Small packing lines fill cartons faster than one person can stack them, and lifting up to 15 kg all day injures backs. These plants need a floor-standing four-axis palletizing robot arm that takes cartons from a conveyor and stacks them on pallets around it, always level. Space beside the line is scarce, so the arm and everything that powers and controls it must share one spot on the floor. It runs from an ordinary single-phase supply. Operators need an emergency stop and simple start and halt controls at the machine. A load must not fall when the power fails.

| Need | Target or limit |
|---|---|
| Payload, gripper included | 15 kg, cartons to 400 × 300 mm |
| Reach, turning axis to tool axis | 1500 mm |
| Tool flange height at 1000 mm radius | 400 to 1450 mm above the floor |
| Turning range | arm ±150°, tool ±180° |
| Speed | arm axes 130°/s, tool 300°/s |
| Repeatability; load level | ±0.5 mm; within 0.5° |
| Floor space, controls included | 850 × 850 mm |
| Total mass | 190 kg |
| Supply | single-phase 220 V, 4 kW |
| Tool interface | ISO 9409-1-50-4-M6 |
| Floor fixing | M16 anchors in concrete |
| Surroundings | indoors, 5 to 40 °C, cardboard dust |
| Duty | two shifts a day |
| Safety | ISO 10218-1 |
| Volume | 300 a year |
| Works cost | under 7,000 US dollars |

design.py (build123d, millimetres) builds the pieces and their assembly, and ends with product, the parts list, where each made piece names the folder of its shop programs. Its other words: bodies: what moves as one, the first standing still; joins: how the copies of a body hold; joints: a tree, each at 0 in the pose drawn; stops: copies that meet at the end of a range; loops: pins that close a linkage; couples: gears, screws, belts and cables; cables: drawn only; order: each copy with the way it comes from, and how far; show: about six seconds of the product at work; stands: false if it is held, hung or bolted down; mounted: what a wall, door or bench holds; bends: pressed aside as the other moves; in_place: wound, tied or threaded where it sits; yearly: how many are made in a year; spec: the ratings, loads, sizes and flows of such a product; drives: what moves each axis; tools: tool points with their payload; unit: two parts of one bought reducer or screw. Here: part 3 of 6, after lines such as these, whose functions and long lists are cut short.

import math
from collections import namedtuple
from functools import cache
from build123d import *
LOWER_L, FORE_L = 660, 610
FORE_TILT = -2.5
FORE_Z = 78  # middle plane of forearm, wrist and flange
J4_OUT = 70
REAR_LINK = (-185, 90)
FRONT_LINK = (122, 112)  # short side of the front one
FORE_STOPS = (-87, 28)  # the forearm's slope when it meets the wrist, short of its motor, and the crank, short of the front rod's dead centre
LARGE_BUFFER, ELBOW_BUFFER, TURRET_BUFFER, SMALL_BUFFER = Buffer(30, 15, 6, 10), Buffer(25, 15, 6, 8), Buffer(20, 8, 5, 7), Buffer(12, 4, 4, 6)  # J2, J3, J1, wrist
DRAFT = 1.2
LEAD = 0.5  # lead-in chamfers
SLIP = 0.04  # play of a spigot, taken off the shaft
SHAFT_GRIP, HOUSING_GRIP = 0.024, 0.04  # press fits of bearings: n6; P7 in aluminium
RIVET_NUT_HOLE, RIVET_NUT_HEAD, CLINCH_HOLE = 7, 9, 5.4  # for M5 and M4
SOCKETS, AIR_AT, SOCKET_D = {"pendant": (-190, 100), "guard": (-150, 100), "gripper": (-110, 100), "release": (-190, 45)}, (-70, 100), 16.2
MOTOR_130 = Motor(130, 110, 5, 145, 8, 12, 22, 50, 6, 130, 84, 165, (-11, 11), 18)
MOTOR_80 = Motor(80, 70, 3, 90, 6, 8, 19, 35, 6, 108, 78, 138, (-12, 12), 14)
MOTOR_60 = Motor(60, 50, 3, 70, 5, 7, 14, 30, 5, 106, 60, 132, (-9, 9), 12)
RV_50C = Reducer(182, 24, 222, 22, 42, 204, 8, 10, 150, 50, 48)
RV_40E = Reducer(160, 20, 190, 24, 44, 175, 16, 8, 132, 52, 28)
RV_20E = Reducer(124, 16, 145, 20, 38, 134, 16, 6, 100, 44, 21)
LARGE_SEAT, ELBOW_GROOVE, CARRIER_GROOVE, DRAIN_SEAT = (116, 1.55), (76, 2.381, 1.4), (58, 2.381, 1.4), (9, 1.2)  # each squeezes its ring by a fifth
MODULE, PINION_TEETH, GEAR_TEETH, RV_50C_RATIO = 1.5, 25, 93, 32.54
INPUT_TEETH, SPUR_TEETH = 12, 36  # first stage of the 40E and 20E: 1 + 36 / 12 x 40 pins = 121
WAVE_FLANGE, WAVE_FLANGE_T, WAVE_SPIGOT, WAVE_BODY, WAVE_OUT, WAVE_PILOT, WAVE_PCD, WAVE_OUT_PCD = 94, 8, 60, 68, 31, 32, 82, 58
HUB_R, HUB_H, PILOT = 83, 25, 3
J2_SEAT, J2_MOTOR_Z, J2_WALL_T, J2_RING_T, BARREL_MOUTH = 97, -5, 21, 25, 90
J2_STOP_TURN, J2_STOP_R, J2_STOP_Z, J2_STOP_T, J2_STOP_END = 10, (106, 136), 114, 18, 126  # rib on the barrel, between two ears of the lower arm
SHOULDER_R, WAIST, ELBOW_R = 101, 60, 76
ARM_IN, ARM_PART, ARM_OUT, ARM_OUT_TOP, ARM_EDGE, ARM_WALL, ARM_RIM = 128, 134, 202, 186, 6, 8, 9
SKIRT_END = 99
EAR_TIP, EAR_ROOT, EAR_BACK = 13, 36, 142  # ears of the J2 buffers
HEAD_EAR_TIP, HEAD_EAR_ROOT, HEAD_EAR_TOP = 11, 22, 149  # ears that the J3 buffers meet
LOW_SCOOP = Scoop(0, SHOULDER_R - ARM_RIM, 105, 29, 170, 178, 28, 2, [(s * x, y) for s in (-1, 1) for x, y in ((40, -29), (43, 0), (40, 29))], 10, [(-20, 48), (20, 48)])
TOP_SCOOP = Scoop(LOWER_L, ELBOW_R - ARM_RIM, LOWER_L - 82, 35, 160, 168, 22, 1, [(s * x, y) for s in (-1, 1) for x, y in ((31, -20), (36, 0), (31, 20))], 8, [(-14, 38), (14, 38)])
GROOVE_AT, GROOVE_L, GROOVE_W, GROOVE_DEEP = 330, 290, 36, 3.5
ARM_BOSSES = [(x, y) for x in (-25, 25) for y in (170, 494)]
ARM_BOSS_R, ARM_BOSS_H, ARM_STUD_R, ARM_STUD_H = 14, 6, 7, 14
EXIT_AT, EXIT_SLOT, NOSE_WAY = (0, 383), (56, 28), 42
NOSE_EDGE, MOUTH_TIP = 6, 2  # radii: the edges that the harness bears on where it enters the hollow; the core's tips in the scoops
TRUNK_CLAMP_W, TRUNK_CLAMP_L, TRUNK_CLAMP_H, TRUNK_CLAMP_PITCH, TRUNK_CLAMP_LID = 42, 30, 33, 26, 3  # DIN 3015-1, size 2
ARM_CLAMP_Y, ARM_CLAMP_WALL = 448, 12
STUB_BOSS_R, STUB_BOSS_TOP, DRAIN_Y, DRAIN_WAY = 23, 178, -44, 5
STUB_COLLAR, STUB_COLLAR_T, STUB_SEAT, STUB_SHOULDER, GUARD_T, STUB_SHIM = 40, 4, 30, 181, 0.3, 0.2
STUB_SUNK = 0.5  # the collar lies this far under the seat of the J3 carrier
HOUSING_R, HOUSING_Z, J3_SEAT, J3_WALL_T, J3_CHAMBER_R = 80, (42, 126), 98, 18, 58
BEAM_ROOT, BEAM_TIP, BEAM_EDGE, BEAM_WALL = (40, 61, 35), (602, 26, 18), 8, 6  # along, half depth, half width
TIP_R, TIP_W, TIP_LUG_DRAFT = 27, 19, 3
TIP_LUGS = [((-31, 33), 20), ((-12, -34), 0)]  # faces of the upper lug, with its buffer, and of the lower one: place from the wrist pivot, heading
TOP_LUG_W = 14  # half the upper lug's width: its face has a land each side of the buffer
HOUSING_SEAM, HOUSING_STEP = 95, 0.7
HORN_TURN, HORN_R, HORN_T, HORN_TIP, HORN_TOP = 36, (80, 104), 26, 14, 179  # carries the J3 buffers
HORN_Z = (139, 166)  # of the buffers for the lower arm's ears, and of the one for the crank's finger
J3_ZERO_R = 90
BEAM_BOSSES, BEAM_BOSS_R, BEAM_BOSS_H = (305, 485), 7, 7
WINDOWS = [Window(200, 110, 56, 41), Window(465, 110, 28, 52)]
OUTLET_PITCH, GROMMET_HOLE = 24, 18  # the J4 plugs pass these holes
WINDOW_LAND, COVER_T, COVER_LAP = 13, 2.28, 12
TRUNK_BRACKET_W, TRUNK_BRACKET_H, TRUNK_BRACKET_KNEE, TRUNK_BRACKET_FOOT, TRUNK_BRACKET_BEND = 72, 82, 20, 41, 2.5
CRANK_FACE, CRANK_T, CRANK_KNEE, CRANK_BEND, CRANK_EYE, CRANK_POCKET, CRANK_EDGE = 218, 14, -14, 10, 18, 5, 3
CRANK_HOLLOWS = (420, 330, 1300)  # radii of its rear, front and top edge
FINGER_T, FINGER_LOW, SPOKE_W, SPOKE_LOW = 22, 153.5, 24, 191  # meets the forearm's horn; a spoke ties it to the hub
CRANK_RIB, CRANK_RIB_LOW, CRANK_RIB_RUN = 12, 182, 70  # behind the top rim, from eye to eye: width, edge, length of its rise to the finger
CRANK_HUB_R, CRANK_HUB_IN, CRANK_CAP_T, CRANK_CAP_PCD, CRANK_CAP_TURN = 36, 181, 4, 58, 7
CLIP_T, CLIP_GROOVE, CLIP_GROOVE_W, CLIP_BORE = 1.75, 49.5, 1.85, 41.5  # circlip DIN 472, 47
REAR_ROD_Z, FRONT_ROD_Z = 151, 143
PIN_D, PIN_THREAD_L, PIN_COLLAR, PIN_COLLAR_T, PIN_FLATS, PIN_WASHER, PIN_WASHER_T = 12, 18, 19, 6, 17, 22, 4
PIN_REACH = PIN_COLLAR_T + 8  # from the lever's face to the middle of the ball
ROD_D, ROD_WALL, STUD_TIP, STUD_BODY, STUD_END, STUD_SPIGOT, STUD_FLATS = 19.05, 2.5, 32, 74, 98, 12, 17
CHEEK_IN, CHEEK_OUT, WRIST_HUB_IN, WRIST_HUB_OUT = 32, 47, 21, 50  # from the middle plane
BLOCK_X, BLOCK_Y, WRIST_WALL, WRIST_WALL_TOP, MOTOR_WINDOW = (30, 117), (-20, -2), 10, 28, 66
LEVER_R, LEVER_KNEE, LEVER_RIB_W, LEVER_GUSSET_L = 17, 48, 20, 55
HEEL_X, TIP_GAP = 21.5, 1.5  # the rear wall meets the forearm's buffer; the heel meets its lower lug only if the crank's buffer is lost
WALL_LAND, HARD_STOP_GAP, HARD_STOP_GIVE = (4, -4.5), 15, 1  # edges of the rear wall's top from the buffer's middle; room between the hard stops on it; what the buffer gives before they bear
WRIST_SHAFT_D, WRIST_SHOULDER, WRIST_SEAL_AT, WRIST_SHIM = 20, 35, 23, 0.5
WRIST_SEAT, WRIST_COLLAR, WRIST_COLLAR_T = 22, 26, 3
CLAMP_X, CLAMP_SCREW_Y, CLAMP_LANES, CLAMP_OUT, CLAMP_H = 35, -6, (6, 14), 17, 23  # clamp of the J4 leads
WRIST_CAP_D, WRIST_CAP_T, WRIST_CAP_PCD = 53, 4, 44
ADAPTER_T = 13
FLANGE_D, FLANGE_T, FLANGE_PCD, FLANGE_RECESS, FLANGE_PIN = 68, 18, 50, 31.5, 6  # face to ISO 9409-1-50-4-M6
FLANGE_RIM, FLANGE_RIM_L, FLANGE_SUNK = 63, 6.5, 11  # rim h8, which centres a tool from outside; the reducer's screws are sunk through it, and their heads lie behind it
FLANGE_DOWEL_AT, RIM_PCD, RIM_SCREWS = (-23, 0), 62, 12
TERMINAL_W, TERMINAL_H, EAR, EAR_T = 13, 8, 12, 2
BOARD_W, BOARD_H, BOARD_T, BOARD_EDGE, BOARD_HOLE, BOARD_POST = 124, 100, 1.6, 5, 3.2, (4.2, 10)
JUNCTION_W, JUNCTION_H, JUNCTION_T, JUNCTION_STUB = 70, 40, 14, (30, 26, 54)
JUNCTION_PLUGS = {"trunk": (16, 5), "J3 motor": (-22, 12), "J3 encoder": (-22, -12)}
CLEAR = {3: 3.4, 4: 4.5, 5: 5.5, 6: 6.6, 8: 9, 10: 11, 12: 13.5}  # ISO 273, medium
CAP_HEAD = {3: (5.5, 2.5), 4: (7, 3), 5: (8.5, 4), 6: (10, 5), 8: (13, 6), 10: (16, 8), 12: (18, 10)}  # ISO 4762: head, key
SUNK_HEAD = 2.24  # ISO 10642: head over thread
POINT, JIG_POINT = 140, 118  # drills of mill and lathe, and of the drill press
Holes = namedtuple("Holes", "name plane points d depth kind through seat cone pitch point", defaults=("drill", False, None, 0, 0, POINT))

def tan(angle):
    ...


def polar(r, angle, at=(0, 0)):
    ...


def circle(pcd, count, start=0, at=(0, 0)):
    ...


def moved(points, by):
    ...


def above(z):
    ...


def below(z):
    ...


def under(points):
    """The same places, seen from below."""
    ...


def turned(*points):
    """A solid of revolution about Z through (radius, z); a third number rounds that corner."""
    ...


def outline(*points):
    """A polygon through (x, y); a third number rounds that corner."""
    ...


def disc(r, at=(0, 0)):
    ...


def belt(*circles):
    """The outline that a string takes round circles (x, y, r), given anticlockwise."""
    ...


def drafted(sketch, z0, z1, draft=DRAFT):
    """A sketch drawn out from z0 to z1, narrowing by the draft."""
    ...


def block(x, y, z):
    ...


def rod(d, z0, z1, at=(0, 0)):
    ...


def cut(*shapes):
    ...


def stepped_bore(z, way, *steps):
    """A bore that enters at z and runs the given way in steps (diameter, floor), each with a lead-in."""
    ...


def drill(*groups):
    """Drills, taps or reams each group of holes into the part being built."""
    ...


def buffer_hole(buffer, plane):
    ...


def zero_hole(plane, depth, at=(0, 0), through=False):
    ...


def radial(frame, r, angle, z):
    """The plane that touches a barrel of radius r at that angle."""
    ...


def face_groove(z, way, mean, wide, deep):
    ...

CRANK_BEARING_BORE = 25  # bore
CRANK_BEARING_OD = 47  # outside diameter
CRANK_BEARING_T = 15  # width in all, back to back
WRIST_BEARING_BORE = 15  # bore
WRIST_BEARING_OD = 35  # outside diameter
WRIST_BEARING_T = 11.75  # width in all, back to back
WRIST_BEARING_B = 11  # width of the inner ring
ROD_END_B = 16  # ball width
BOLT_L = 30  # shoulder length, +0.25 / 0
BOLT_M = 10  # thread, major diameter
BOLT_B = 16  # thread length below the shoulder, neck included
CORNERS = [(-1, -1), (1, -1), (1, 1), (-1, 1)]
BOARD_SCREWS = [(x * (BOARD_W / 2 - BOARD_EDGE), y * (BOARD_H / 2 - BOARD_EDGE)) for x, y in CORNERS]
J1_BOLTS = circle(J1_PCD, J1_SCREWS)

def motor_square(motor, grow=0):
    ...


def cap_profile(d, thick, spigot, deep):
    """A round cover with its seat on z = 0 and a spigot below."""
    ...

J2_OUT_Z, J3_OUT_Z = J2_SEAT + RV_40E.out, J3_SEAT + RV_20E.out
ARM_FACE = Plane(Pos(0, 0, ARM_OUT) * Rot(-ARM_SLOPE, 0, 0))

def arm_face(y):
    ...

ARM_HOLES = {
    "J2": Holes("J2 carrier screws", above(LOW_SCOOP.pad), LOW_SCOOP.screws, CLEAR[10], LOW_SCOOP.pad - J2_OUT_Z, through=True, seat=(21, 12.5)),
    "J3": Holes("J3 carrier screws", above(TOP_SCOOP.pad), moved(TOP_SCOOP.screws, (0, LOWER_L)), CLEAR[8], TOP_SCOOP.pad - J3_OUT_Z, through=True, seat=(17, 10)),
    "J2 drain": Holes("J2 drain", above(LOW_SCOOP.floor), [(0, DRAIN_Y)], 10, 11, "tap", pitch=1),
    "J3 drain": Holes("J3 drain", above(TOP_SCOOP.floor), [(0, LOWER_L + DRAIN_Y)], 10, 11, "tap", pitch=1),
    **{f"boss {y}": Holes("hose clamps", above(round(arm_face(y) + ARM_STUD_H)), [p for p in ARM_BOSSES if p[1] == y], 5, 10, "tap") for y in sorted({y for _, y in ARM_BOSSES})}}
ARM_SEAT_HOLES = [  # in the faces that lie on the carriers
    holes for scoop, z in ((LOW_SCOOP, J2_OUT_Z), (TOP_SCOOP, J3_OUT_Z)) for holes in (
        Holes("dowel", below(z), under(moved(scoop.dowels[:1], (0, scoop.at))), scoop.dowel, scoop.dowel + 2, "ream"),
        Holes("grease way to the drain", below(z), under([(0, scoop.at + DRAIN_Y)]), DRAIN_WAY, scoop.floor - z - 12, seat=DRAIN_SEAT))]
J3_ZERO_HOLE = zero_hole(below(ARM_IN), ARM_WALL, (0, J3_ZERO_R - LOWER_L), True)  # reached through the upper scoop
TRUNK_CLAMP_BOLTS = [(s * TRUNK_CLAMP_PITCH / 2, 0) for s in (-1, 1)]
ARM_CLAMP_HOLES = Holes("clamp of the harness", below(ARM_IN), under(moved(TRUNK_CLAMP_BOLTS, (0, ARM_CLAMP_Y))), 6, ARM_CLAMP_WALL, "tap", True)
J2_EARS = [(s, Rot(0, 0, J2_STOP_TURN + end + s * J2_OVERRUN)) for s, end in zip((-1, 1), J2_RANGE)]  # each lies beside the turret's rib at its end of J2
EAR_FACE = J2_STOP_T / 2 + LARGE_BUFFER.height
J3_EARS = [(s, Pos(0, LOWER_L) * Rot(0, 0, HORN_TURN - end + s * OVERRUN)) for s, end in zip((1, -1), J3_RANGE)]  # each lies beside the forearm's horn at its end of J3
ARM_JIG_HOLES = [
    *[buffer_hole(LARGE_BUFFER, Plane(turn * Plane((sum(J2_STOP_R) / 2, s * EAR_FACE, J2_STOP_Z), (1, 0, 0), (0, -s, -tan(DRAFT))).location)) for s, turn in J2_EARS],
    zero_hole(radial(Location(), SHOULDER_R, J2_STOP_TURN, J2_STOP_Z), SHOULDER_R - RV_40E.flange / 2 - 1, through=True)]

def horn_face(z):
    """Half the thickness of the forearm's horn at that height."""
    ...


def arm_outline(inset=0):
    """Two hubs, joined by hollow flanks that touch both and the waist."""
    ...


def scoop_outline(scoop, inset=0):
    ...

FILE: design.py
def scoop_pocket(scoop):
    with BuildPart() as pocket:
        add(drafted(scoop_outline(scoop, -0.5), ARM_OUT + 4, scoop.floor, 3))
        fillet(pocket.edges().group_by(Axis.Z)[0], 4)
    return pocket.part


@cache
def arm_outside():
    with BuildPart() as arm:
        add(drafted(arm_outline(), ARM_PART, ARM_OUT + 10))
        split(bisect_by=ARM_FACE, keep=Keep.BOTTOM)
        fillet(arm.faces().filter_by(GeomType.PLANE).sort_by(Axis.Z)[-1].edges(), ARM_EDGE)
        add(drafted(arm_outline(), ARM_PART, ARM_IN))
        fillet(arm.edges().group_by(Axis.Z)[0], ARM_EDGE - 2)
        add(drafted(disc(SHOULDER_R - 0.3), ARM_PART - 1, SKIRT_END))  # covers the reducer's flange
        face, root = EAR_FACE - (ARM_PART - J2_STOP_Z) * tan(DRAFT), SHOULDER_R - 18
        for s, turn in J2_EARS:
            ear = outline((root, s * face), (J2_STOP_R[1], s * face), (J2_STOP_R[1], s * (face + EAR_TIP), 4), (root, s * (face + EAR_ROOT)))
            add([turn * drafted(ear, ARM_PART, z) for z in (SKIRT_END, EAR_BACK)])
        face, root = horn_face(ARM_PART) + ELBOW_BUFFER.height, ELBOW_R - 24
        for s, turn in J3_EARS:
            ear = outline((root, s * face), (HORN_R[1], s * face, 2), (HORN_R[1], s * (face + HEAD_EAR_TIP), 6), (root, s * (face + HEAD_EAR_ROOT)))
            add([turn * drafted(ear, ARM_PART, z) for z in (ARM_IN, HEAD_EAR_TOP)])
        swing = (GROOVE_L ** 2 / 4 + GROOVE_DEEP ** 2) / (2 * GROOVE_DEEP)  # a shallow lens with a crease down its middle
        with BuildSketch(Plane.XZ, mode=Mode.PRIVATE) as vee:
            Polygon((0, -GROOVE_DEEP), (GROOVE_W, GROOVE_DEEP), (-GROOVE_W, GROOVE_DEEP), align=None)
        pivot = Axis((0, 0, swing - GROOVE_DEEP), (1, 0, 0))
        cut(ARM_FACE.location * Pos(0, GROOVE_AT) * revolve(vee.sketch.rotate(pivot, -3.2), pivot, 6.4, mode=Mode.PRIVATE))
        for x, y in ARM_BOSSES:
            z, top = arm_face(y), round(arm_face(y) + ARM_STUD_H)
            add(Pos(x, y) * turned((0, z - 3), (ARM_BOSS_R + 1, z - 3), (ARM_BOSS_R, z + ARM_BOSS_H, 2), (ARM_STUD_R + 0.5, z + ARM_BOSS_H, 1), (ARM_STUD_R, top), (0, top)))
        for scoop in (LOW_SCOOP, TOP_SCOOP):
            cut(scoop_pocket(scoop))
            for first, middle, last in (scoop.screws[:3], scoop.screws[3:]):
                with BuildSketch(mode=Mode.PRIVATE) as pad:
                    with Locations((0, scoop.at)):
                        SlotArc(ThreePointArc(first, middle, last, mode=Mode.PRIVATE), scoop.pad_w)
                add(drafted(pad.sketch, scoop.floor - 1, scoop.pad, 8))
                fillet(arm.edges(Select.LAST).group_by(Axis.Z)[-1], scoop.pad_edge)
        add(drafted(disc(STUB_BOSS_R, (0, LOWER_L)), TOP_SCOOP.floor - 1, STUB_BOSS_TOP, 3))
    return arm.part


def scoop_mouth(scoop, top):
    """Where a scoop's nose opens into the hollow."""
    with BuildPart() as mouth:
        with BuildSketch(above(ARM_IN + ARM_WALL)) as opening:
            add(scoop_outline(scoop, 1))
            with Locations((0, scoop.at)):
                Circle(scoop.r + ARM_RIM - 3, mode=Mode.SUBTRACT)
            fillet(opening.vertices().sort_by_distance((0, scoop.at, 0))[:2], MOUTH_TIP)
        extrude(amount=top - ARM_IN - ARM_WALL)
    return mouth.part


@cache
def arm_room():
    with BuildPart() as room:
        with BuildSketch(above(ARM_IN + ARM_WALL)):
            add(arm_outline(ARM_WALL + 1))
            cut(*[scoop_outline(scoop, 3 - ARM_RIM) for scoop in (LOW_SCOOP, TOP_SCOOP)])
            offset(amount=-5)  # rounds the core's tips
            offset(amount=5)
            with Locations((0, (LOW_SCOOP.nose_at + TOP_SCOOP.nose_at) / 2)):
                Rectangle(NOSE_WAY, TOP_SCOOP.nose_at - LOW_SCOOP.nose_at - 20)
        extrude(amount=ARM_OUT - ARM_IN)
        split(bisect_by=ARM_FACE.offset(-ARM_WALL - 1), keep=Keep.BOTTOM)
        cut(drafted(outline(*[(x * TRUNK_CLAMP_W / 2, ARM_CLAMP_Y + y * 12, 8) for x, y in CORNERS]), ARM_IN, ARM_IN + ARM_CLAMP_WALL, 5))  # pad for the clamp's screws
        add([scoop_mouth(scoop, ARM_OUT + 4) for scoop in (LOW_SCOOP, TOP_SCOOP)])
        lip = room.edges().sort_by_distance((0, LOW_SCOOP.nose_at + LOW_SCOOP.nose_r, arm_face(LOW_SCOOP.nose_at) - ARM_WALL))[0]
        fillet([lip, *[room.edges().filter_by(Axis.Z).sort_by_distance(end)[0] for end in lip.vertices()]], NOSE_EDGE)
        with BuildSketch(above(ARM_IN)):  # the harness leaves here for the elbow
            with Locations(EXIT_AT):
                SlotOverall(*EXIT_SLOT, rotation=90)
        extrude(amount=ARM_WALL + 1)
    return room.part


J2_RECESS = ((RV_40E.flange + 2, J2_SEAT + RV_40E.flange_t + 10), (RV_40E.spigot + 4, J2_OUT_Z - PILOT), (RV_40E.carrier, J2_OUT_Z))
STUB_STOP = J3_OUT_Z + STUB_SUNK + STUB_COLLAR_T
J3_RECESS = ((RV_20E.spigot + 4, J3_OUT_Z - PILOT), (RV_20E.carrier, J3_OUT_Z), (STUB_COLLAR + 1, STUB_STOP), (STUB_SEAT, STUB_BOSS_TOP + 1))


def make_lower_arm():
    with BuildPart() as arm:
        add(arm_outside())
        cut(arm_room())
        cut(stepped_bore(SKIRT_END, 1, *J2_RECESS), Pos(0, LOWER_L) * stepped_bore(ARM_IN, 1, *J3_RECESS))
        drill(*ARM_HOLES.values(), *ARM_SEAT_HOLES, J3_ZERO_HOLE, ARM_CLAMP_HOLES, *ARM_JIG_HOLES)
    return arm.part


# ---------------------------------------------------------------- forearm
def window_screws(window):
    return [(window.at + x * (window.length / 2 - window.width / 2), y * (window.width + WINDOW_LAND) / 2) for x, y in CORNERS]


def beam_size(x):
    """Half depth and half width of the beam."""
    t = (x - BEAM_ROOT[0]) / (BEAM_TIP[0] - BEAM_ROOT[0])
    return [a + t * (b - a) for a, b in zip(BEAM_ROOT[1:], BEAM_TIP[1:])]


HORN_BUFFERS = [Plane(Rot(0, 0, HORN_TURN) * Plane((sum(HORN_R) / 2, s * horn_face(z), z), (1, 0, 0), (0, s, tan(DRAFT))).location) for s, z in ((1, HORN_Z[0]), (-1, HORN_Z[0]), (1, HORN_Z[1]))]
FOREARM_HOLES = {
    "J3 case": Holes("J3 reducer screws", above(J3_SEAT), circle(RV_20E.pcd, RV_20E.count, 11.25), 6, 14, "tap"),
    "J3 motor": Holes("J3 motor screws", below(HOUSING_Z[0]), circle(MOTOR_80.pcd, 4, 45), 6, 10.5, "tap"),
    "shaft": Holes("wrist shaft", above(FORE_Z + TIP_W), [(FORE_L, 0)], WRIST_SEAT, 2 * TIP_W, "ream", True),
    "zero": zero_hole(above(HOUSING_Z[1]), 10, (0, -J3_ZERO_R)),
    "wrist buffer": buffer_hole(SMALL_BUFFER, radial(Pos(FORE_L, 0) * Pos(TIP_LUGS[0][0]), 0, TIP_LUGS[0][1], FORE_Z)),
    **{f"horn {k}": buffer_hole(ELBOW_BUFFER, face) for k, face in enumerate(HORN_BUFFERS)},
    **{f"pad {x}": Holes("hose clamp", radial(Pos(x, 0), beam_size(x)[0] + BEAM_BOSS_H, 90, FORE_Z), [(0, 0)], 5, 8, "tap") for x in BEAM_BOSSES},
    "plug": Holes("J3 grease plug", radial(Location(), HOUSING_R, 180 - FORE_TILT, FORE_Z - 4), [(0, 0)], 10, HOUSING_R - J3_CHAMBER_R + 1, "tap", True, pitch=1),
    **{f"cover {k}": Holes("cover screws", below(w.face), window_screws(w), 4, 7, "tap") for k, w in enumerate(WINDOWS)}}


def beam(x0, x1, wall=0):
    sections = []
    for x in (x0, x1):
        deep, wide = (v - wall for v in beam_size(x))
        edge, r = deep - wide * tan(2), max(BEAM_EDGE - wall, 3)
        sections.append(Pos(x, 0, FORE_Z) * (Plane.YZ * outline((deep, 0), (edge, wide, r), (-edge, wide, r), (-deep, 0), (-edge, -wide, r), (edge, -wide, r))))
    with BuildPart() as part:
        loft(sections, ruled=True)
    return part.part


def window_outline(window, grow=0):
    with BuildSketch() as sketch:
        with Locations((window.at, 0)):
            SlotOverall(window.length + 2 * grow, window.width + 2 * grow)
    return sketch.sketch


def horn():
    """Reaches past the lower arm's head, between its ears, and on to the crank's finger."""
    half, (inner, outer), knee = horn_face(FORE_Z), HORN_R, HORN_Z[0] + ELBOW_BUFFER.d / 2
    outer += (HORN_Z[0] - FORE_Z) * tan(DRAFT)
    side = outline((HOUSING_R - 6, -half), (outer, -half, 3), (outer, half, 3), (HOUSING_R - 6, half))
    with BuildPart() as part:
        add([drafted(side, FORE_Z, HORN_TOP), drafted(side, FORE_Z, FORE_Z - 4, 30)])
        cut(turned((0, HOUSING_Z[1]), (inner - 1.5, HOUSING_Z[1]), (inner, HORN_TOP), (0, HORN_TOP)))
        extrude(Plane.YZ * outline((-half, knee), (-horn_face(knee), knee), (horn_face(HORN_TOP) - HORN_TIP, HORN_TOP), (-half, HORN_TOP)), outer, both=True, mode=Mode.SUBTRACT)
    return Rot(0, 0, HORN_TURN) * part.part


@cache
def forearm_outside():
    far, near = HOUSING_Z
    with BuildPart() as forearm:
        seam, rim = (HOUSING_R - (z - FORE_Z) * tan(DRAFT) for z in (HOUSING_SEAM, near))
        add(turned((0, far), (HOUSING_R - (FORE_Z - far) * tan(DRAFT), far, 5), (HOUSING_R, FORE_Z), (seam, HOUSING_SEAM), (seam - HOUSING_STEP, HOUSING_SEAM), (rim - HOUSING_STEP, near), (0, near)))
        add([beam(BEAM_ROOT[0], BEAM_TIP[0]), horn()])
        add([drafted(disc(TIP_R, (FORE_L, 0)), FORE_Z, FORE_Z + s * TIP_W) for s in (-1, 1)])
        upper, lower = ([polar(s * along, turn + 90, (FORE_L + x, y)) for along in (-14, 7)] for s, ((x, y), turn) in zip((1, -1), TIP_LUGS))
        top_lug = outline((FORE_L - 58, 26), upper[0], upper[1], (FORE_L - 44, 40, 2))
        low_lug = outline((FORE_L - 62, -24), (FORE_L - 52, -37, 4), (FORE_L - 28, -37, 3), (FORE_L - 22, lower[1][1], 3), lower[1], lower[0])
        low_pad = outline((FORE_L - 104, -28), (FORE_L - 98, -34.5, 3), (FORE_L - 50, -32.5), (FORE_L - 50, -24))
        add([drafted(side, FORE_Z, FORE_Z + s * wide, TIP_LUG_DRAFT) for side, wide in ((top_lug, TOP_LUG_W), (low_lug, 11), (low_pad, 9)) for s in (-1, 1)])
        add([drafted(belt((0, 6 - HOUSING_R, 11), (0, -J3_ZERO_R, 8)), FORE_Z, z, draft) for z, draft in ((near, DRAFT), (FORE_Z - 5, 30))])  # is pinned to the lower arm at zero
        for x in BEAM_BOSSES:  # pads for hose clamps
            top = beam_size(x)[0] + BEAM_BOSS_H
            add([drafted(outline((x - BEAM_BOSS_R - 2, top - 8), (x + BEAM_BOSS_R + 2, top - 8), (x + BEAM_BOSS_R, top, 2), (x - BEAM_BOSS_R, top, 2)), FORE_Z, FORE_Z + s * BEAM_BOSS_R, 4) for s in (-1, 1)])
        add([drafted(window_outline(w, WINDOW_LAND + 1), w.face + 13, w.face, 3) for w in WINDOWS])
    return forearm.part


@cache
def forearm_room():
    with BuildPart() as room:
        add(beam(HOUSING_R + 2, FORE_L - TIP_R - 12, BEAM_WALL))
        cut(*[drafted(window_outline(w, WINDOW_LAND - 1), w.face, w.face + 13, 3) for w in WINDOWS])
        for w in WINDOWS:
            extrude(above(w.face) * window_outline(w), 16)
    return room.part


def forearm_chamber():
    wall = HOUSING_Z[0] + J3_WALL_T
    return turned((0, wall), (J3_CHAMBER_R - 1, wall, 5), (J3_CHAMBER_R, J3_SEAT - RV_20E.spigot_l - 1), (0, J3_SEAT - RV_20E.spigot_l - 1))


FOREARM_BORE = ((RV_20E.flange + 1, J3_SEAT), (RV_20E.spigot, J3_SEAT - RV_20E.spigot_l - 1))


def make_forearm():
    with BuildPart() as forearm:
        add(forearm_outside())
        cut(forearm_room(), forearm_chamber())
        cut(stepped_bore(HOUSING_Z[1], -1, *FOREARM_BORE))
        cut(stepped_bore(HOUSING_Z[0], 1, (MOTOR_80.spigot, HOUSING_Z[0] + J3_WALL_T + 1)))
        cut(face_groove(HOUSING_Z[0], 1, *ELBOW_GROOVE))  # for the motor's O-ring
        cut(Pos(FORE_L, 0) * stepped_bore(FORE_Z + TIP_W, -1, (WRIST_SEAT, FORE_Z - TIP_W)))
        drill(*FOREARM_HOLES.values())
    return forearm.part


JUNCTION_SCREWS = [(WINDOWS[0].at + s * (JUNCTION_W / 2 + EAR / 2), 0) for s in (-1, 1)]
JUNCTION_HOLES = Holes("junction screws", above(COVER_T), JUNCTION_SCREWS, CLINCH_HOLE, COVER_T, through=True)
AIR_OUTLET, TOOL_OUTLET, *GROMMETS = [(WINDOWS[1].at + (k - 1.5) * OUTLET_PITCH, 0) for k in range(4)]


def window_cover(window):
    with BuildSketch() as sketch:
        add(window_outline(window, COVER_LAP + 1))
        with Locations(*window_screws(window)):
            Circle(CLEAR[4] / 2, mode=Mode.SUBTRACT)
    return sketch.sketch


def make_elbow_cover():
    with BuildPart() as cover:
        with BuildSketch():
            add(window_cover(WINDOWS[0]))
            with Locations((WINDOWS[0].at, 0)):
                RectangleRounded(JUNCTION_STUB[0] + 1, JUNCTION_STUB[1] + 1, 2, mode=Mode.SUBTRACT)
        extrude(amount=COVER_T)
        drill(JUNCTION_HOLES)
    return cover.part


TRUNK_AT = moved([JUNCTION_PLUGS["trunk"]], (WINDOWS[0].at, 0))[0]  # on the elbow cover
TRUNK_LEG, TRUNK_FEET = TRUNK_AT[1] + TRUNK_CLAMP_H / 2, window_screws(WINDOWS[0])[2:]
ON_TRUNK_BRACKET = Plane((TRUNK_AT[0], TRUNK_LEG, TRUNK_BRACKET_H - TRUNK_CLAMP_L / 2), (1, 0, 0), (0, -1, 0))


def trunk_bracket_sides():
    """Where the foot begins, where the leg's top begins, and where both end."""
    end = TRUNK_AT[0] + TRUNK_CLAMP_W / 2
    return end - TRUNK_BRACKET_W, end - TRUNK_CLAMP_W, end


def make_trunk_bracket():
    """An angle under two screws of the elbow cover; it holds the harness in line with its plug."""
    (start, top, end), outer, back = trunk_bracket_sides(), TRUNK_BRACKET_BEND + COVER_T, TRUNK_LEG + COVER_T
    section = outline((TRUNK_BRACKET_FOOT, 0), (TRUNK_BRACKET_FOOT, COVER_T), (back, COVER_T, TRUNK_BRACKET_BEND), (back, TRUNK_BRACKET_H), (TRUNK_LEG, TRUNK_BRACKET_H), (TRUNK_LEG, 0, outer))
    with BuildPart() as bracket:
        extrude(Plane.YZ.offset(start) * section, end - start, (1, 0, 0))
        extrude(Plane.XZ * outline((start, TRUNK_BRACKET_KNEE), (top, TRUNK_BRACKET_H), (start, TRUNK_BRACKET_H)), TRUNK_BRACKET_FOOT, both=True, mode=Mode.SUBTRACT)
        cut(*[rod(CLEAR[4], 0, COVER_T, at) for at in TRUNK_FEET], *[ON_TRUNK_BRACKET * rod(CLEAR[6], -COVER_T, 0, at) for at in TRUNK_CLAMP_BOLTS])
    return bracket.part


def make_wrist_cover():
    with BuildPart() as cover:
        with BuildSketch():
            add(window_cover(WINDOWS[1]))
            with Locations(*GROMMETS):
                Circle(GROMMET_HOLE / 2, mode=Mode.SUBTRACT)
            with Locations(AIR_OUTLET, TOOL_OUTLET):
                Circle(SOCKET_D / 2, mode=Mode.SUBTRACT)
        extrude(amount=COVER_T)
    return cover.part


# ---------------------------------------------------------------- bell crank
CRANK_CAP_BOLTS = circle(CRANK_CAP_PCD, 4, CRANK_CAP_TURN)
CRANK_BOSSES = [(REAR_LINK, REAR_ROD_Z + PIN_REACH), (FRONT_LINK, FRONT_ROD_Z + PIN_REACH)]
BOLT_SUNK = BOLT_L - ROD_END_B - PIN_COLLAR_T  # the shoulder stands in the boss, and the head clamps ball and spacer
CRANK_HOLES = {
    **{name: Holes(f"{name} rod's bolt", below(face), under([at]), BOLT_M, BOLT_SUNK + BOLT_B + 3, "tap", seat=(PIN_D, BOLT_SUNK + 1)) for name, (at, face) in zip(("rear", "front"), CRANK_BOSSES)},
    "cap": Holes("cap screws", above(CRANK_FACE), CRANK_CAP_BOLTS, 3, 9, "tap")}
CRANK_CAP_HOLES = Holes("screws", above(CRANK_CAP_T), CRANK_CAP_BOLTS, CLEAR[3], CRANK_CAP_T, through=True, cone=3 * SUNK_HEAD)
STUB_HOLES = Holes("end screw", above(0), [(0, 0)], 8, 20, "tap")


def crank_outline():
    """Two eyes and the hub, joined by hollow arcs that touch them."""
    rounds = [(REAR_LINK, CRANK_EYE), ((0, 0), CRANK_HUB_R - 0.5), (FRONT_LINK, CRANK_EYE)]
    ends = []
    for (a, ra), (b, rb), hollow in zip(rounds, rounds[1:] + rounds[:1], CRANK_HOLLOWS):
        apart = math.dist(a, b)
        way = math.degrees(math.atan2(b[1] - a[1], b[0] - a[0]) - math.acos((apart ** 2 + (hollow + ra) ** 2 - (hollow + rb) ** 2) / (2 * apart * (hollow + ra))))
        centre = polar(hollow + ra, way, a)
        ends.append((way, math.degrees(math.atan2(centre[1] - b[1], centre[0] - b[0]))))
    with BuildSketch() as sketch:
        with BuildLine():
            for k, (at, r) in enumerate(rounds):
                next_at, next_r = rounds[(k + 1) % 3]
                CenterArc(at, r, ends[k - 1][1], (ends[k][0] - ends[k - 1][1]) % 360)
                RadiusArc(polar(r, ends[k][0], at), polar(next_r, ends[k][1], next_at), CRANK_HOLLOWS[k])
        make_face()
    return sketch.sketch


def crank_layer(top, bottom):
    """A layer of the bent plate, between two depths under its outer face."""
    fall = 200 * tan(CRANK_BEND)
    with BuildPart() as layer:
        extrude(Plane.XZ * outline((-250, CRANK_FACE - top), (CRANK_KNEE, CRANK_FACE - top, 60), (CRANK_KNEE + 200, CRANK_FACE - top - fall),
                                   (CRANK_KNEE + 200, CRANK_FACE - bottom - fall), (CRANK_KNEE, CRANK_FACE - bottom, 60), (-250, CRANK_FACE - bottom)), 200, both=True)
    return layer.part


CRANK_LOW = CRANK_FACE - CRANK_T - 30
CLIP_LOW = STUB_SHOULDER + CRANK_BEARING_T + (CLIP_T - CLIP_GROOVE_W) / 2

def crank_web():
    """The web lies sunk between the rims."""
    with BuildPart() as web:
        add(drafted(outline((-152, 79, 4), (-92, 51, 200), (-20, 5, 10), (8, 15, 10), (54, 66, 200), (102, 106, 5), (CRANK_KNEE, 89, 400)), CRANK_FACE + 1, CRANK_LOW, 3))
        add(crank_layer(-5, CRANK_POCKET), mode=Mode.INTERSECT)
        floor = web.faces().filter_by(lambda face: face.normal_at().Z < -0.9)
        fillet([edge for edge in floor.edges() if sum(edge in face.edges() for face in floor) == 1], CRANK_EDGE)
    return web.part


def crank_rib():
    """Runs behind the top rim from eye to eye, and rises to the finger that stops the forearm's horn; the rear rod bears that blow."""
    top, turn, (inner, outer) = CRANK_FACE - CRANK_POCKET - 1, Rot(0, 0, HORN_TURN + FORE_STOPS[1]), HORN_R
    face = horn_face(top) + ELBOW_BUFFER.height
    finger = turn * outline((inner - 1, face, 2), (outer, face, 2), (outer - 8, face + FINGER_T, 4), (inner - 5, face + FINGER_T, 4))
    x, y, _ = (turn * Pos(sum(HORN_R) / 2 - 4, face + FINGER_T / 2 + 2)).position
    with BuildPart() as rib:
        add([drafted(belt((*eye, CRANK_RIB / 2), (x, y + 4, CRANK_RIB / 2)), top, FINGER_LOW) for eye in (REAR_LINK, FRONT_LINK)])
        edge = outline((-250, CRANK_RIB_LOW), (x - CRANK_RIB_RUN, CRANK_RIB_LOW, 60), (x - 6, FINGER_LOW), (x, FINGER_LOW), (x, CRANK_RIB_LOW), (x + 30, CRANK_RIB_LOW), (FRONT_LINK[0], CRANK_BOSSES[1][1] + 8), (250, CRANK_BOSSES[1][1] + 8), (250, 250), (-250, 250))
        extrude(Plane.XZ * edge, 200, both=True, mode=Mode.INTERSECT)
        spoke = outline((-SPOKE_W, 0), (SPOKE_W / 2, 0), (SPOKE_W / 2, y + 4), (-2 * SPOKE_W, y + 2), (-SPOKE_W, y - SPOKE_W, 20))
        add([drafted(finger, top, FINGER_LOW), drafted(spoke, top, SPOKE_LOW, 5)])
        add(crank_layer(CRANK_POCKET + 2, 80), mode=Mode.INTERSECT)
    return rib.part


@cache
def crank_casting():
    with BuildPart() as crank:
        add(drafted(crank_outline(), CRANK_FACE + 1, CRANK_LOW))
        add(crank_layer(0, CRANK_T), mode=Mode.INTERSECT)
        outer = crank.faces().filter_by(lambda face: face.normal_at().Z > 0.9)
        fillet([edge for edge in outer.edges() if sum(edge in face.edges() for face in outer) == 1], CRANK_EDGE)
        cut(crank_web())
        add([drafted(disc(CRANK_HUB_R), CRANK_FACE, CRANK_HUB_IN), crank_rib()])
        for at, face in CRANK_BOSSES:
            top = CRANK_FACE - CRANK_T / 2 - max(at[0] - CRANK_KNEE, 0) * tan(CRANK_BEND)
            add(drafted(disc(CRANK_EYE - 1, at), top, face))
    return crank.part


def make_bell_crank():
    with BuildPart() as crank:
        add(crank_casting())
        cut(stepped_bore(CRANK_HUB_IN, 1, (CRANK_BEARING_OD - HOUSING_GRIP, CRANK_FACE + 1)), rod(CLIP_GROOVE, CLIP_LOW, CLIP_LOW + CLIP_GROOVE_W))
        drill(*CRANK_HOLES.values())
    return crank.part


CRANK_CAP = cap_profile(2 * CRANK_HUB_R, CRANK_CAP_T, CRANK_BEARING_OD - 0.2, 2)
CRANK_CAP_ROOM = (36, 0.5)  # over the end washer: diameter, floor


def make_crank_cap():
    with BuildPart() as cap:
        add(turned(*CRANK_CAP))
        cut(rod(CRANK_CAP_ROOM[0], -3, CRANK_CAP_ROOM[1]))
        drill(CRANK_CAP_HOLES)
    return cap.part


GUARD_Z = STUB_SHOULDER - GUARD_T  # a sealing disc lies between the shoulder and the inner bearing
STUB_END = STUB_SHOULDER + 2 * CRANK_BEARING_T + CLIP_T  # back of the outer bearing
STUB_TIP = STUB_END - STUB_SHIM  # the shim is picked to give the pair its preload
STUB_SHAFT = [(r, z - STUB_TIP) for r, z in (
    (0, J3_OUT_Z + STUB_SUNK), (STUB_COLLAR / 2, J3_OUT_Z + STUB_SUNK), (STUB_COLLAR / 2, STUB_STOP), (STUB_SEAT / 2 + 0.025, STUB_STOP), (STUB_SEAT / 2 + 0.025, GUARD_Z - LEAD),
    (STUB_SEAT / 2 - LEAD, GUARD_Z), ((CRANK_BEARING_BORE + SHAFT_GRIP) / 2, GUARD_Z), ((CRANK_BEARING_BORE + SHAFT_GRIP) / 2, STUB_TIP - 1), (CRANK_BEARING_BORE / 2 - 1, STUB_TIP), (0, STUB_TIP))]


def make_stub_shaft():
    with BuildPart() as shaft:
        add(turned(*STUB_SHAFT))
        drill(STUB_HOLES)
    return shaft.part


END_WASHER_D, END_WASHER_T = 31, 5
END_WASHER = [(CLEAR[8] / 2, 0), (END_WASHER_D / 2, 0), (END_WASHER_D / 2, END_WASHER_T - LEAD), (END_WASHER_D / 2 - LEAD, END_WASHER_T), (4 * SUNK_HEAD, END_WASHER_T), (CLEAR[8] / 2, END_WASHER_T + CLEAR[8] / 2 - 4 * SUNK_HEAD)]


def make_end_washer():
    return turned(*END_WASHER)


# ---------------------------------------------------------------- tie rods and their pins
PIN_TIP = PIN_COLLAR_T + ROD_END_B - 0.2
ROD_PIN = [(0, -PIN_THREAD_L), (PIN_D / 2 - 1.2, -PIN_THREAD_L), (PIN_D / 2, 1.2 - PIN_THREAD_L), (PIN_D / 2, -3), (PIN_D / 2 - 1.2, -3), (PIN_D / 2 - 1.2, 0), (PIN_COLLAR / 2, 0), (PIN_COLLAR / 2, PIN_COLLAR_T - 2),
           (PIN_COLLAR / 2 - 2, PIN_COLLAR_T), (PIN_D / 2 - 0.01, PIN_COLLAR_T), (PIN_D / 2 - 0.01, PIN_TIP - LEAD), (PIN_D / 2 - 0.01 - LEAD, PIN_TIP), (0, PIN_TIP)]
PIN_HOLES = Holes("end screw", above(PIN_TIP), [(0, 0)], 6, 10, "tap")
ROD_WASHER = [(CLEAR[6] / 2, 0), (PIN_WASHER / 2 - 3.5, 0), (PIN_WASHER / 2, 1.5), (PIN_WASHER / 2, PIN_WASHER_T - LEAD), (PIN_WASHER / 2 - LEAD, PIN_WASHER_T), (CLEAR[6] / 2, PIN_WASHER_T)]
ROD_BORE = ROD_D - 2 * ROD_WALL
ROD_STUD = [(0, STUD_TIP), (PIN_D / 2 - 1.2, STUD_TIP), (PIN_D / 2, STUD_TIP + 1.2), (PIN_D / 2, STUD_BODY - 3), (PIN_D / 2 - 1.2, STUD_BODY - 3), (PIN_D / 2 - 1.2, STUD_BODY), (ROD_D / 2 - LEAD, STUD_BODY), (ROD_D / 2, STUD_BODY + LEAD),
            (ROD_D / 2, STUD_END), (ROD_BORE / 2 - 0.1, STUD_END), (ROD_BORE / 2 - 0.1, STUD_END + STUD_SPIGOT - 1), (ROD_BORE / 2 - 1.1, STUD_END + STUD_SPIGOT), (0, STUD_END + STUD_SPIGOT)]
STUD_FLAT_END = STUD_END - 6


def flats(across, z0, z1):
    cut(*[block((s * across / 2, s * across), (-across, across), (z0, z1)) for s in (-1, 1)])


def make_rod_pin():
    with BuildPart() as pin:
        add(turned(*ROD_PIN))
        flats(PIN_FLATS, -1, PIN_COLLAR_T)
        drill(PIN_HOLES)
    return pin.part


def make_pin_washer():
    return turned(*ROD_WASHER)


def make_rod_stud():
    """Measured from the middle of its rod end's ball; cut with a right-hand or a left-hand thread."""
    with BuildPart() as stud:
        add(turned(*ROD_STUD))
        flats(STUD_FLATS, STUD_BODY - 1, STUD_FLAT_END)
    return stud.part


def rod_tube(centres):
    with BuildPart() as tube:
        with BuildSketch():
            Circle(ROD_D / 2)
            Circle(ROD_BORE / 2, mode=Mode.SUBTRACT)
        extrude(amount=centres - 2 * STUD_END)
    return tube.part


def make_rear_tube():
    return rod_tube(LOWER_L)


def make_front_tube():
    return rod_tube(FORE_L)


# ---------------------------------------------------------------- wrist
ON_J4 = Plane((J4_OUT, BLOCK_Y[0], FORE_Z), (1, 0, 0), (0, -1, 0))  # Z points down from the housing's underside
WAVE_BOLTS = circle(WAVE_PCD, 8, 22.5)
WAVE_OUT_BOLTS = circle(WAVE_OUT_PCD, 4, 15) + circle(WAVE_OUT_PCD, 4, -15)
ADAPTER_DOWELS = circle(WAVE_PCD, 2, 90)
WRIST_CAP_BOLTS = circle(WRIST_CAP_PCD, 4)
LEVER_FACE = FRONT_ROD_Z - PIN_REACH
WRIST_HOLES = {
    "near cap": Holes("cap screws", above(FORE_Z + WRIST_HUB_OUT), WRIST_CAP_BOLTS, 4, 9.5, "tap"),
    "far cap": Holes("cap screws", below(FORE_Z - WRIST_HUB_OUT), WRIST_CAP_BOLTS, 4, 9.5, "tap"),
    "pin": Holes("rod pin", above(LEVER_FACE), [FRONT_LINK], PIN_D, LEVER_FACE - FORE_Z - CHEEK_IN, "tap", True),
    "clamp": Holes("clamp of the leads", below(FORE_Z - CHEEK_OUT), under([(CLAMP_X, CLAMP_SCREW_Y)]), 4, 9, "tap"),
    "reducer": Holes("reducer screws", ON_J4, WAVE_BOLTS, 4, 11, "tap"),
    "dowels": Holes("adapter dowels", ON_J4, ADAPTER_DOWELS, 4, 7, "ream")}


def cheek(side, way):
    """One cheek of the wrist, on the side of the middle plane that way gives."""
    with BuildPart() as part:
        add(drafted(side, FORE_Z + way * CHEEK_IN, FORE_Z + way * CHEEK_OUT))
        add(drafted(disc(TIP_R + 0.6), FORE_Z + way * WRIST_HUB_IN, FORE_Z + way * WRIST_HUB_OUT))
    return part.part


def motor_window():
    with BuildSketch() as window:
        RectangleRounded(MOTOR_WINDOW, MOTOR_WINDOW - 2, 6)
    return window.sketch


def landing(k, along, gap=SMALL_BUFFER.height):
    """A point of the wrist that lies that gap from a lug of the forearm at one end of its slope."""
    (at, turn), slope = TIP_LUGS[k], FORE_STOPS[k]
    return tuple((Rot(0, 0, slope) * Pos(polar(along, turn + 90, polar(gap, turn, at)))).position)[:2]


def hard_stop(way):
    """Stands on the rear wall beside the forearm's buffer, and meets the drafted face of its lug before the forearm reaches the motor."""
    sections = []
    for out in (HARD_STOP_GAP / 2, CHEEK_IN):
        gap = HARD_STOP_GIVE - out * tan(TIP_LUG_DRAFT)
        sections.append(above(FORE_Z + way * out) * outline(*[landing(0, along) for along in WALL_LAND], *[landing(0, along, gap) for along in WALL_LAND[::-1]]))
    with BuildPart() as stop:
        loft(sections, ruled=True)
    return stop.part


@cache
def wrist_casting():
    (back, front), (low, top) = BLOCK_X, BLOCK_Y
    lever = polar(LEVER_R - 1, 128, FRONT_LINK), polar(LEVER_R - 1, -35, FRONT_LINK)
    with BuildPart() as wrist:
        with BuildSketch(mode=Mode.PRIVATE) as tall:
            add(outline((0, low), (front, low), (front, LEVER_KNEE, 80), lever[1], FRONT_LINK, lever[0], polar(TIP_R - 1, 128)))
        add(cheek(tall.sketch, 1))
        add(drafted(disc(LEVER_R, FRONT_LINK), FORE_Z + CHEEK_IN, LEVER_FACE))
        edge = [polar(TIP_R - 2, 128), polar(LEVER_R - 2, 128, FRONT_LINK)]
        rib = outline(*edge, *[polar(LEVER_RIB_W, -52, p) for p in edge[::-1]])
        x, y = FRONT_LINK
        gusset = outline((x - 16, y), (x - 10, y - LEVER_GUSSET_L, 1.5), (x + 6, y))
        add([drafted(side, FORE_Z + CHEEK_OUT - 0.5, FORE_Z + WRIST_HUB_OUT - 0.2, 10) for side in (rib, gusset)])
        add(cheek(outline((0, low), (front, low), (front, WRIST_WALL_TOP), (front - WRIST_WALL - 4, WRIST_WALL_TOP, 4), (front - 30, top + 8, 8), (back + 22, top + 8, 8), (back + 9, WRIST_WALL_TOP + 4, 4), polar(TIP_R - 1, 80)), -1))
        with BuildSketch(above(FORE_Z - CHEEK_IN)):  # floor, front wall and rear wall
            peak, eave = (landing(0, along) for along in WALL_LAND)
            add(outline((back - 6, low), (front, low), (front, WRIST_WALL_TOP), (front - WRIST_WALL, WRIST_WALL_TOP), (front - WRIST_WALL, top, 3), (peak[0], top), peak, eave, (eave[0], top)))
        extrude(amount=2 * CHEEK_IN)
        for way in (-1, 1):  # a web leads each hard stop's load into its hub
            add(hard_stop(way))
            extrude(above(FORE_Z + way * WRIST_HUB_IN) * outline((0, top), (eave[0], top), eave, (0, eave[1])), way * (CHEEK_IN - WRIST_HUB_IN))
        toe = landing(1, -7.5)
        heel = outline(landing(1, 14), toe, (HEEL_X, toe[1], 3), (HEEL_X, low - 4, 2), (HEEL_X - 10, low + 4))  # a bridge between the hubs
        add([drafted(heel, FORE_Z, FORE_Z + s * CHEEK_IN) - rod(2 * (TIP_R + TIP_GAP), FORE_Z - WRIST_HUB_IN, FORE_Z + WRIST_HUB_IN) for s in (-1, 1)])
        add(block((back - 6, front - 0.5), (low, low + 3), (FORE_Z - CHEEK_OUT + 1, FORE_Z + CHEEK_OUT - 1)))  # seat of the motor adapter
        extrude(ON_J4 * motor_window(), low - top - 1, mode=Mode.SUBTRACT)
    return wrist.part


def make_wrist_housing():
    with BuildPart() as wrist:
        add(wrist_casting())
        for way in (-1, 1):
            cut(stepped_bore(FORE_Z + way * WRIST_HUB_OUT, -way, (WRIST_BEARING_OD, FORE_Z)))  # H7, in line: the cups slide under their shims
        drill(*WRIST_HOLES.values())
    return wrist.part


JOURNAL_END = WRIST_SHOULDER + WRIST_BEARING_B - 1
WRIST_SEAT_R, WRIST_TRACK_R, WRIST_JOURNAL_R = (WRIST_SEAT + HOUSING_GRIP) / 2, WRIST_SHAFT_D / 2, (WRIST_BEARING_BORE + SHAFT_GRIP) / 2
WRIST_SHAFT_END = [(WRIST_TRACK_R, WRIST_SHOULDER - 1), (WRIST_TRACK_R - LEAD, WRIST_SHOULDER), (WRIST_JOURNAL_R, WRIST_SHOULDER), (WRIST_JOURNAL_R, JOURNAL_END - LEAD), (WRIST_JOURNAL_R - LEAD, JOURNAL_END), (0, JOURNAL_END)]
WRIST_SHAFT = [*[(r, -z) for r, z in WRIST_SHAFT_END[::-1]], (WRIST_TRACK_R, -TIP_W), (WRIST_SEAT_R, 2 - TIP_W), (WRIST_SEAT_R, TIP_W),
               (WRIST_COLLAR / 2, TIP_W), (WRIST_COLLAR / 2, TIP_W + WRIST_COLLAR_T), (WRIST_TRACK_R, TIP_W + WRIST_COLLAR_T), *WRIST_SHAFT_END]
WRIST_SHAFT_HOLES = [Holes("for the puller", plane, [(0, 0)], 6, 12, "tap") for plane in (above(JOURNAL_END), below(-JOURNAL_END))]


def make_wrist_shaft():
    """Pressed into the forearm up to its collar; the seals run on tracks that the press doesn't touch."""
    with BuildPart() as shaft:
        add(turned(*WRIST_SHAFT))
        drill(*WRIST_SHAFT_HOLES)
    return shaft.part


WRIST_CAP_DEEP = WRIST_HUB_OUT - WRIST_SHOULDER - WRIST_BEARING_T - WRIST_SHIM  # the shims are picked to give the pair its preload
WRIST_CAP = cap_profile(WRIST_CAP_D, WRIST_CAP_T, WRIST_BEARING_OD - 0.15, WRIST_CAP_DEEP)
WRIST_CAP_ROOM = (29, -1)  # spigot and shim press the outer ring only: diameter, floor
WRIST_CAP_HOLES = Holes("screws", above(WRIST_CAP_T), WRIST_CAP_BOLTS, CLEAR[4], WRIST_CAP_T, through=True)


def make_wrist_cap():
    with BuildPart() as cap:
        add(turned(*WRIST_CAP))
        cut(rod(WRIST_CAP_ROOM[0], -WRIST_CAP_DEEP - 1, WRIST_CAP_ROOM[1]))
        drill(WRIST_CAP_HOLES)
    return cap.part


ADAPTER = [(0, 0), (WAVE_FLANGE / 2, 0), (WAVE_FLANGE / 2, ADAPTER_T - LEAD), (WAVE_FLANGE / 2 - LEAD, ADAPTER_T), (0, ADAPTER_T)]
ADAPTER_BORE = ((WAVE_SPIGOT, ADAPTER_T - PILOT - 0.5), (MOTOR_60.spigot, -1))
ADAPTER_HOLES = [
    Holes("reducer screws", below(0), WAVE_BOLTS, CLEAR[4], ADAPTER_T, through=True),
    Holes("motor screws", below(0), circle(MOTOR_60.pcd, 4, 45), 5, ADAPTER_T, "tap", True),
    Holes("dowels", below(0), ADAPTER_DOWELS, 4, 7, "ream")]
ADAPTER_ZERO = zero_hole(radial(Location(), WAVE_FLANGE / 2, 0, ADAPTER_T / 2), 6)  # a forked gauge enters here and in the flange, behind its rim


def make_motor_adapter():
    with BuildPart() as adapter:
        add(turned(*ADAPTER))
        cut(stepped_bore(ADAPTER_T, -1, *ADAPTER_BORE))
        drill(*ADAPTER_HOLES, ADAPTER_ZERO)
    return adapter.part


FLANGE_STEP = FLANGE_T - FLANGE_RIM_L
TOOL_FLANGE = [(0, 0), (FLANGE_D / 2 - 1, 0), (FLANGE_D / 2, 1), (FLANGE_D / 2, FLANGE_STEP - LEAD), (FLANGE_D / 2 - LEAD, FLANGE_STEP), (FLANGE_RIM / 2, FLANGE_STEP),
               (FLANGE_RIM / 2, FLANGE_T - 1), (FLANGE_RIM / 2 - 1, FLANGE_T), (0, FLANGE_T)]
FLANGE_RECESS_DEEP, FLANGE_BORE = 6, 20
FLANGE_HOLES = [
    Holes("reducer screws", above(FLANGE_T), WAVE_OUT_BOLTS, CLEAR[4], FLANGE_T, through=True, seat=(7.5, FLANGE_SUNK)),
    Holes("tool screws", above(FLANGE_T), circle(FLANGE_PCD, 4, 45), 6, 10, "tap"),
    Holes("tool pin", above(FLANGE_T), [(FLANGE_PCD / 2, 0)], FLANGE_PIN, 7, "ream")]
FLANGE_JIG_HOLES = [Holes("dowel", below(0), [FLANGE_DOWEL_AT], 4, 6, "ream", point=JIG_POINT), zero_hole(radial(Location(), FLANGE_D / 2, 0, 5), 6)]


def make_tool_flange():
    with BuildPart() as flange:
        add(turned(*TOOL_FLANGE))
        cut(stepped_bore(FLANGE_T, -1, (FLANGE_RECESS, FLANGE_T - FLANGE_RECESS_DEEP)), stepped_bore(0, 1, (WAVE_PILOT, PILOT + 0.5)), rod(FLANGE_BORE, 0, FLANGE_T))
        drill(*FLANGE_HOLES, *FLANGE_JIG_HOLES)
    return flange.part


def make_relay_board():
    with BuildPart() as board:
        with BuildSketch():
            Rectangle(BOARD_W, BOARD_H)
            with Locations(*BOARD_SCREWS):
                Circle(BOARD_HOLE / 2, mode=Mode.SUBTRACT)
        extrude(amount=BOARD_T)
    return board.part


# ---------------------------------------------------------------- bought: servo motors
PLUG_LONG, PLUG_NOSE, KEY_UP = 34, 6, 2.5


def shaft_screw(motor):
    return {22: 6, 19: 5, 14: 4}[motor.shaft]


def shaft_end(motor):
    return Holes("end screw", above(motor.shaft_l), [(0, 0)], shaft_screw(motor), 3 * shaft_screw(motor), "tap")


def motor_bolts(motor):
    return Holes("flange", below(-motor.flange_t), circle(motor.pcd, 4, 45), CLEAR[motor.screw], motor.flange_t, through=True)


def rotor_profile(motor, play):
    """Shaft, magnet rotor, brake disc and encoder disc."""
    shaft, core, back = motor.shaft / 2, motor.frame * 0.26, -motor.body_l
    steps = [(shaft, -motor.flange_t - 6, 1), (core, back * 0.66, -1), (shaft, back * 0.78, 1), (core + 2, back * 0.84, -1), (shaft, back - 10, 1), (motor.cap * 0.3, back - 13, -1)]
    points = [(0, motor.shaft_l), (shaft + play / 10, motor.shaft_l)]
    for k, (r, z, way) in enumerate(steps):
        points += [(points[-1][0], z + way * play), (steps[k + 1][0] + (play if way > 0 else play / 10) if k < 5 else 0, z + way * play)]
    return points


def make_motor_housing(motor):
    reach = motor.pcd / 2 * math.sqrt(0.5) - CAP_HEAD[motor.screw][0] / 2 - 1.5
    with BuildPart() as housing:
        extrude(motor_square(motor), -motor.flange_t)
        add(turned((0, 0), ((motor.spigot - SLIP) / 2, 0), ((motor.spigot - SLIP) / 2, motor.spigot_h - LEAD), (motor.spigot / 2 - LEAD, motor.spigot_h), (0, motor.spigot_h)))
        for z0, z1, shrink in ((0, 0.24, 0), (0.24, 0.7, -1), (0.7, 1, 0)):  # front shield, stator, brake
            with BuildSketch(above(-motor.body_l * z0)):
                add(motor_square(motor, shrink))
                with Locations(*[(x * (reach + 20), y * (reach + 20)) for x, y in CORNERS]):
                    RectangleRounded(40, 40, motor.screw * 0.7, mode=Mode.SUBTRACT)  # room for the key
            extrude(amount=-motor.body_l * (z1 - z0))
        add(turned((0, -motor.body_l), (motor.cap / 2, -motor.body_l), (motor.cap / 2 - 1, -motor.length, 4), (0, -motor.length)))  # encoder
        for y in motor.plugs:  # keyed plugs: power with brake, and encoder
            add(block((motor.frame / 2 - 2, motor.frame / 2 + motor.plug), (y - motor.plug / 2, y + motor.plug / 2), (4 - motor.body_l, PLUG_LONG - motor.body_l)))
            add(rod(motor.plug - 3, PLUG_LONG - motor.body_l, PLUG_LONG + PLUG_NOSE - motor.body_l, ((motor.frame + motor.plug) / 2, y)))
        if motor is MOTOR_80:  # capped service socket
            add([rod(18, -motor.body_l, -motor.length - 14, (-24, -16)), rod(7, -motor.length, -motor.length - 30, (-27, -12))])
        if motor is MOTOR_60:  # the same, at the side of the encoder
            add(block((motor.cap / 2 - 4, motor.frame / 2 + motor.plug + 4), (-motor.plug / 2, motor.plug / 2), (5 - motor.length, 17 - motor.length)))
        cut(turned(*rotor_profile(motor, 0.5)))
        drill(motor_bolts(motor))
    return housing.part


def keyed(motor, z0, z1, play=0):
    return block((0, motor.shaft / 2 + KEY_UP + 10 * play), (-motor.key / 2 - play, motor.key / 2 + play), (z0, z1))


def make_motor_rotor(motor):
    with BuildPart() as rotor:
        add(turned(*rotor_profile(motor, 0)))
        add(keyed(motor, motor.shaft_l * 0.45, motor.shaft_l - 2))
        drill(shaft_end(motor))
    return rotor.part


def motor_plug(motor, k):
    return Vector((motor.frame + motor.plug) / 2, motor.plugs[k], PLUG_LONG + PLUG_NOSE - motor.body_l)


# ---------------------------------------------------------------- bought: reducers
InputGear = namedtuple("InputGear", "motor sleeve module teeth start end web")
J1_PINION = InputGear(MOTOR_130, 36, MODULE, PINION_TEETH, 52, 70, 10)
J2_INPUT = InputGear(MOTOR_130, 36, 1.5, INPUT_TEETH, 73, 89, 39)
J3_INPUT = InputGear(MOTOR_80, 32, 1.25, INPUT_TEETH, 37, 47, 12)
SPUR_GEARS = {RV_40E: (J2_INPUT.module, 10), RV_20E: (J3_INPUT.module, 6)}  # module, width; the input gears' teeth span them
WAVE_HUB, WAVE_WEB = 40, 3


def gear_outline(module, teeth):
    pitch = module * teeth / 2
    base, root, tip = pitch * math.cos(math.radians(20)), pitch - 1.25 * module, pitch + module

    def half(r):
        a = math.acos(min(base / r, 1))
        return math.degrees((math.pi * module / 2 - 0.06) / (2 * pitch) + tan(20) - math.radians(20) - math.tan(a) + a)

    radii = [root, (root + pitch) / 2, pitch, (pitch + tip) / 2, tip]
    with BuildSketch() as sketch:
        Polygon(*[polar(r, 360 * k / teeth + s * half(r)) for k in range(teeth) for s in (-1, 1) for r in radii[::-s]], align=None)
    return sketch.sketch


def make_input_gear(gear):
    motor, floor = gear.motor, gear.motor.shaft_l
    with BuildPart() as part:
        add(rod(gear.sleeve, motor.spigot_h + 3, floor + 2))
        add(rod(gear.module * (gear.teeth - 2.6), floor, gear.start + 1))
        extrude(above(gear.start) * gear_outline(gear.module, gear.teeth), gear.end - gear.start)
        cut(stepped_bore(motor.spigot_h + 3, 1, (motor.shaft + 0.02, floor)), keyed(motor, 0, floor, 0.01))
        drill(Holes("end screw", above(gear.end), [(0, 0)], CLEAR[shaft_screw(motor)], gear.end - floor, through=True, seat=(CAP_HEAD[shaft_screw(motor)][0] + 1, gear.end - floor - gear.web)))
    return part.part


def ring_bore(rv):
    return rv.spigot - 5


def case_bolts(rv, start):
    return Holes("case", above(rv.flange_t), circle(rv.pcd, rv.count, start), CLEAR[rv.screw], rv.flange_t, through=True)


def carrier_side(rv, play):
    """The carrier's outside, with the races of its angular contact pair."""
    r, low, high = rv.carrier / 2 - SLIP / 2 + play, 6 - rv.spigot_l, rv.front - 12
    return [(r, low - play), (r + 5, low - play), (r + 5, low + 8 + play), (r, low + 8 + play), (r, high - 4 - play), (r + 5, high - 4 - play), (r + 5, high + 4 + play), (r, high + 4 + play)]


def make_reducer_case(rv, start):
    r, groove, inner = (rv.spigot - SLIP) / 2, -rv.spigot_l / 2, carrier_side(rv, 0.05)
    with BuildPart() as case:
        add(turned((r - 6, -rv.spigot_l), (r - 6, 4 - rv.spigot_l), (inner[0][0], 4 - rv.spigot_l), *inner, (inner[0][0], rv.front), (r - 1, rv.front), (r, rv.front - 1), (r, rv.flange_t), (rv.flange / 2, rv.flange_t), (rv.flange / 2, 0), (r, 0),
                   (r, groove + 2), (ring_bore(rv) / 2, groove + 2), (ring_bore(rv) / 2, groove - 2), (r, groove - 2), (r, 1 - rv.spigot_l), (r - 1, -rv.spigot_l)))
        drill(case_bolts(rv, start))
    return case.part


CARRIER_SCOOPS = {RV_40E: LOW_SCOOP, RV_20E: TOP_SCOOP}
CARRIER_HOLES = {
    RV_50C: Holes("carrier", above(RV_50C.out), under(J1_BOLTS), 10, 23, "tap"),
    RV_40E: Holes("carrier", above(RV_40E.out), LOW_SCOOP.screws, 10, 20, "tap"),
    RV_20E: Holes("carrier", above(RV_20E.out), TOP_SCOOP.screws, 8, 16, "tap")}
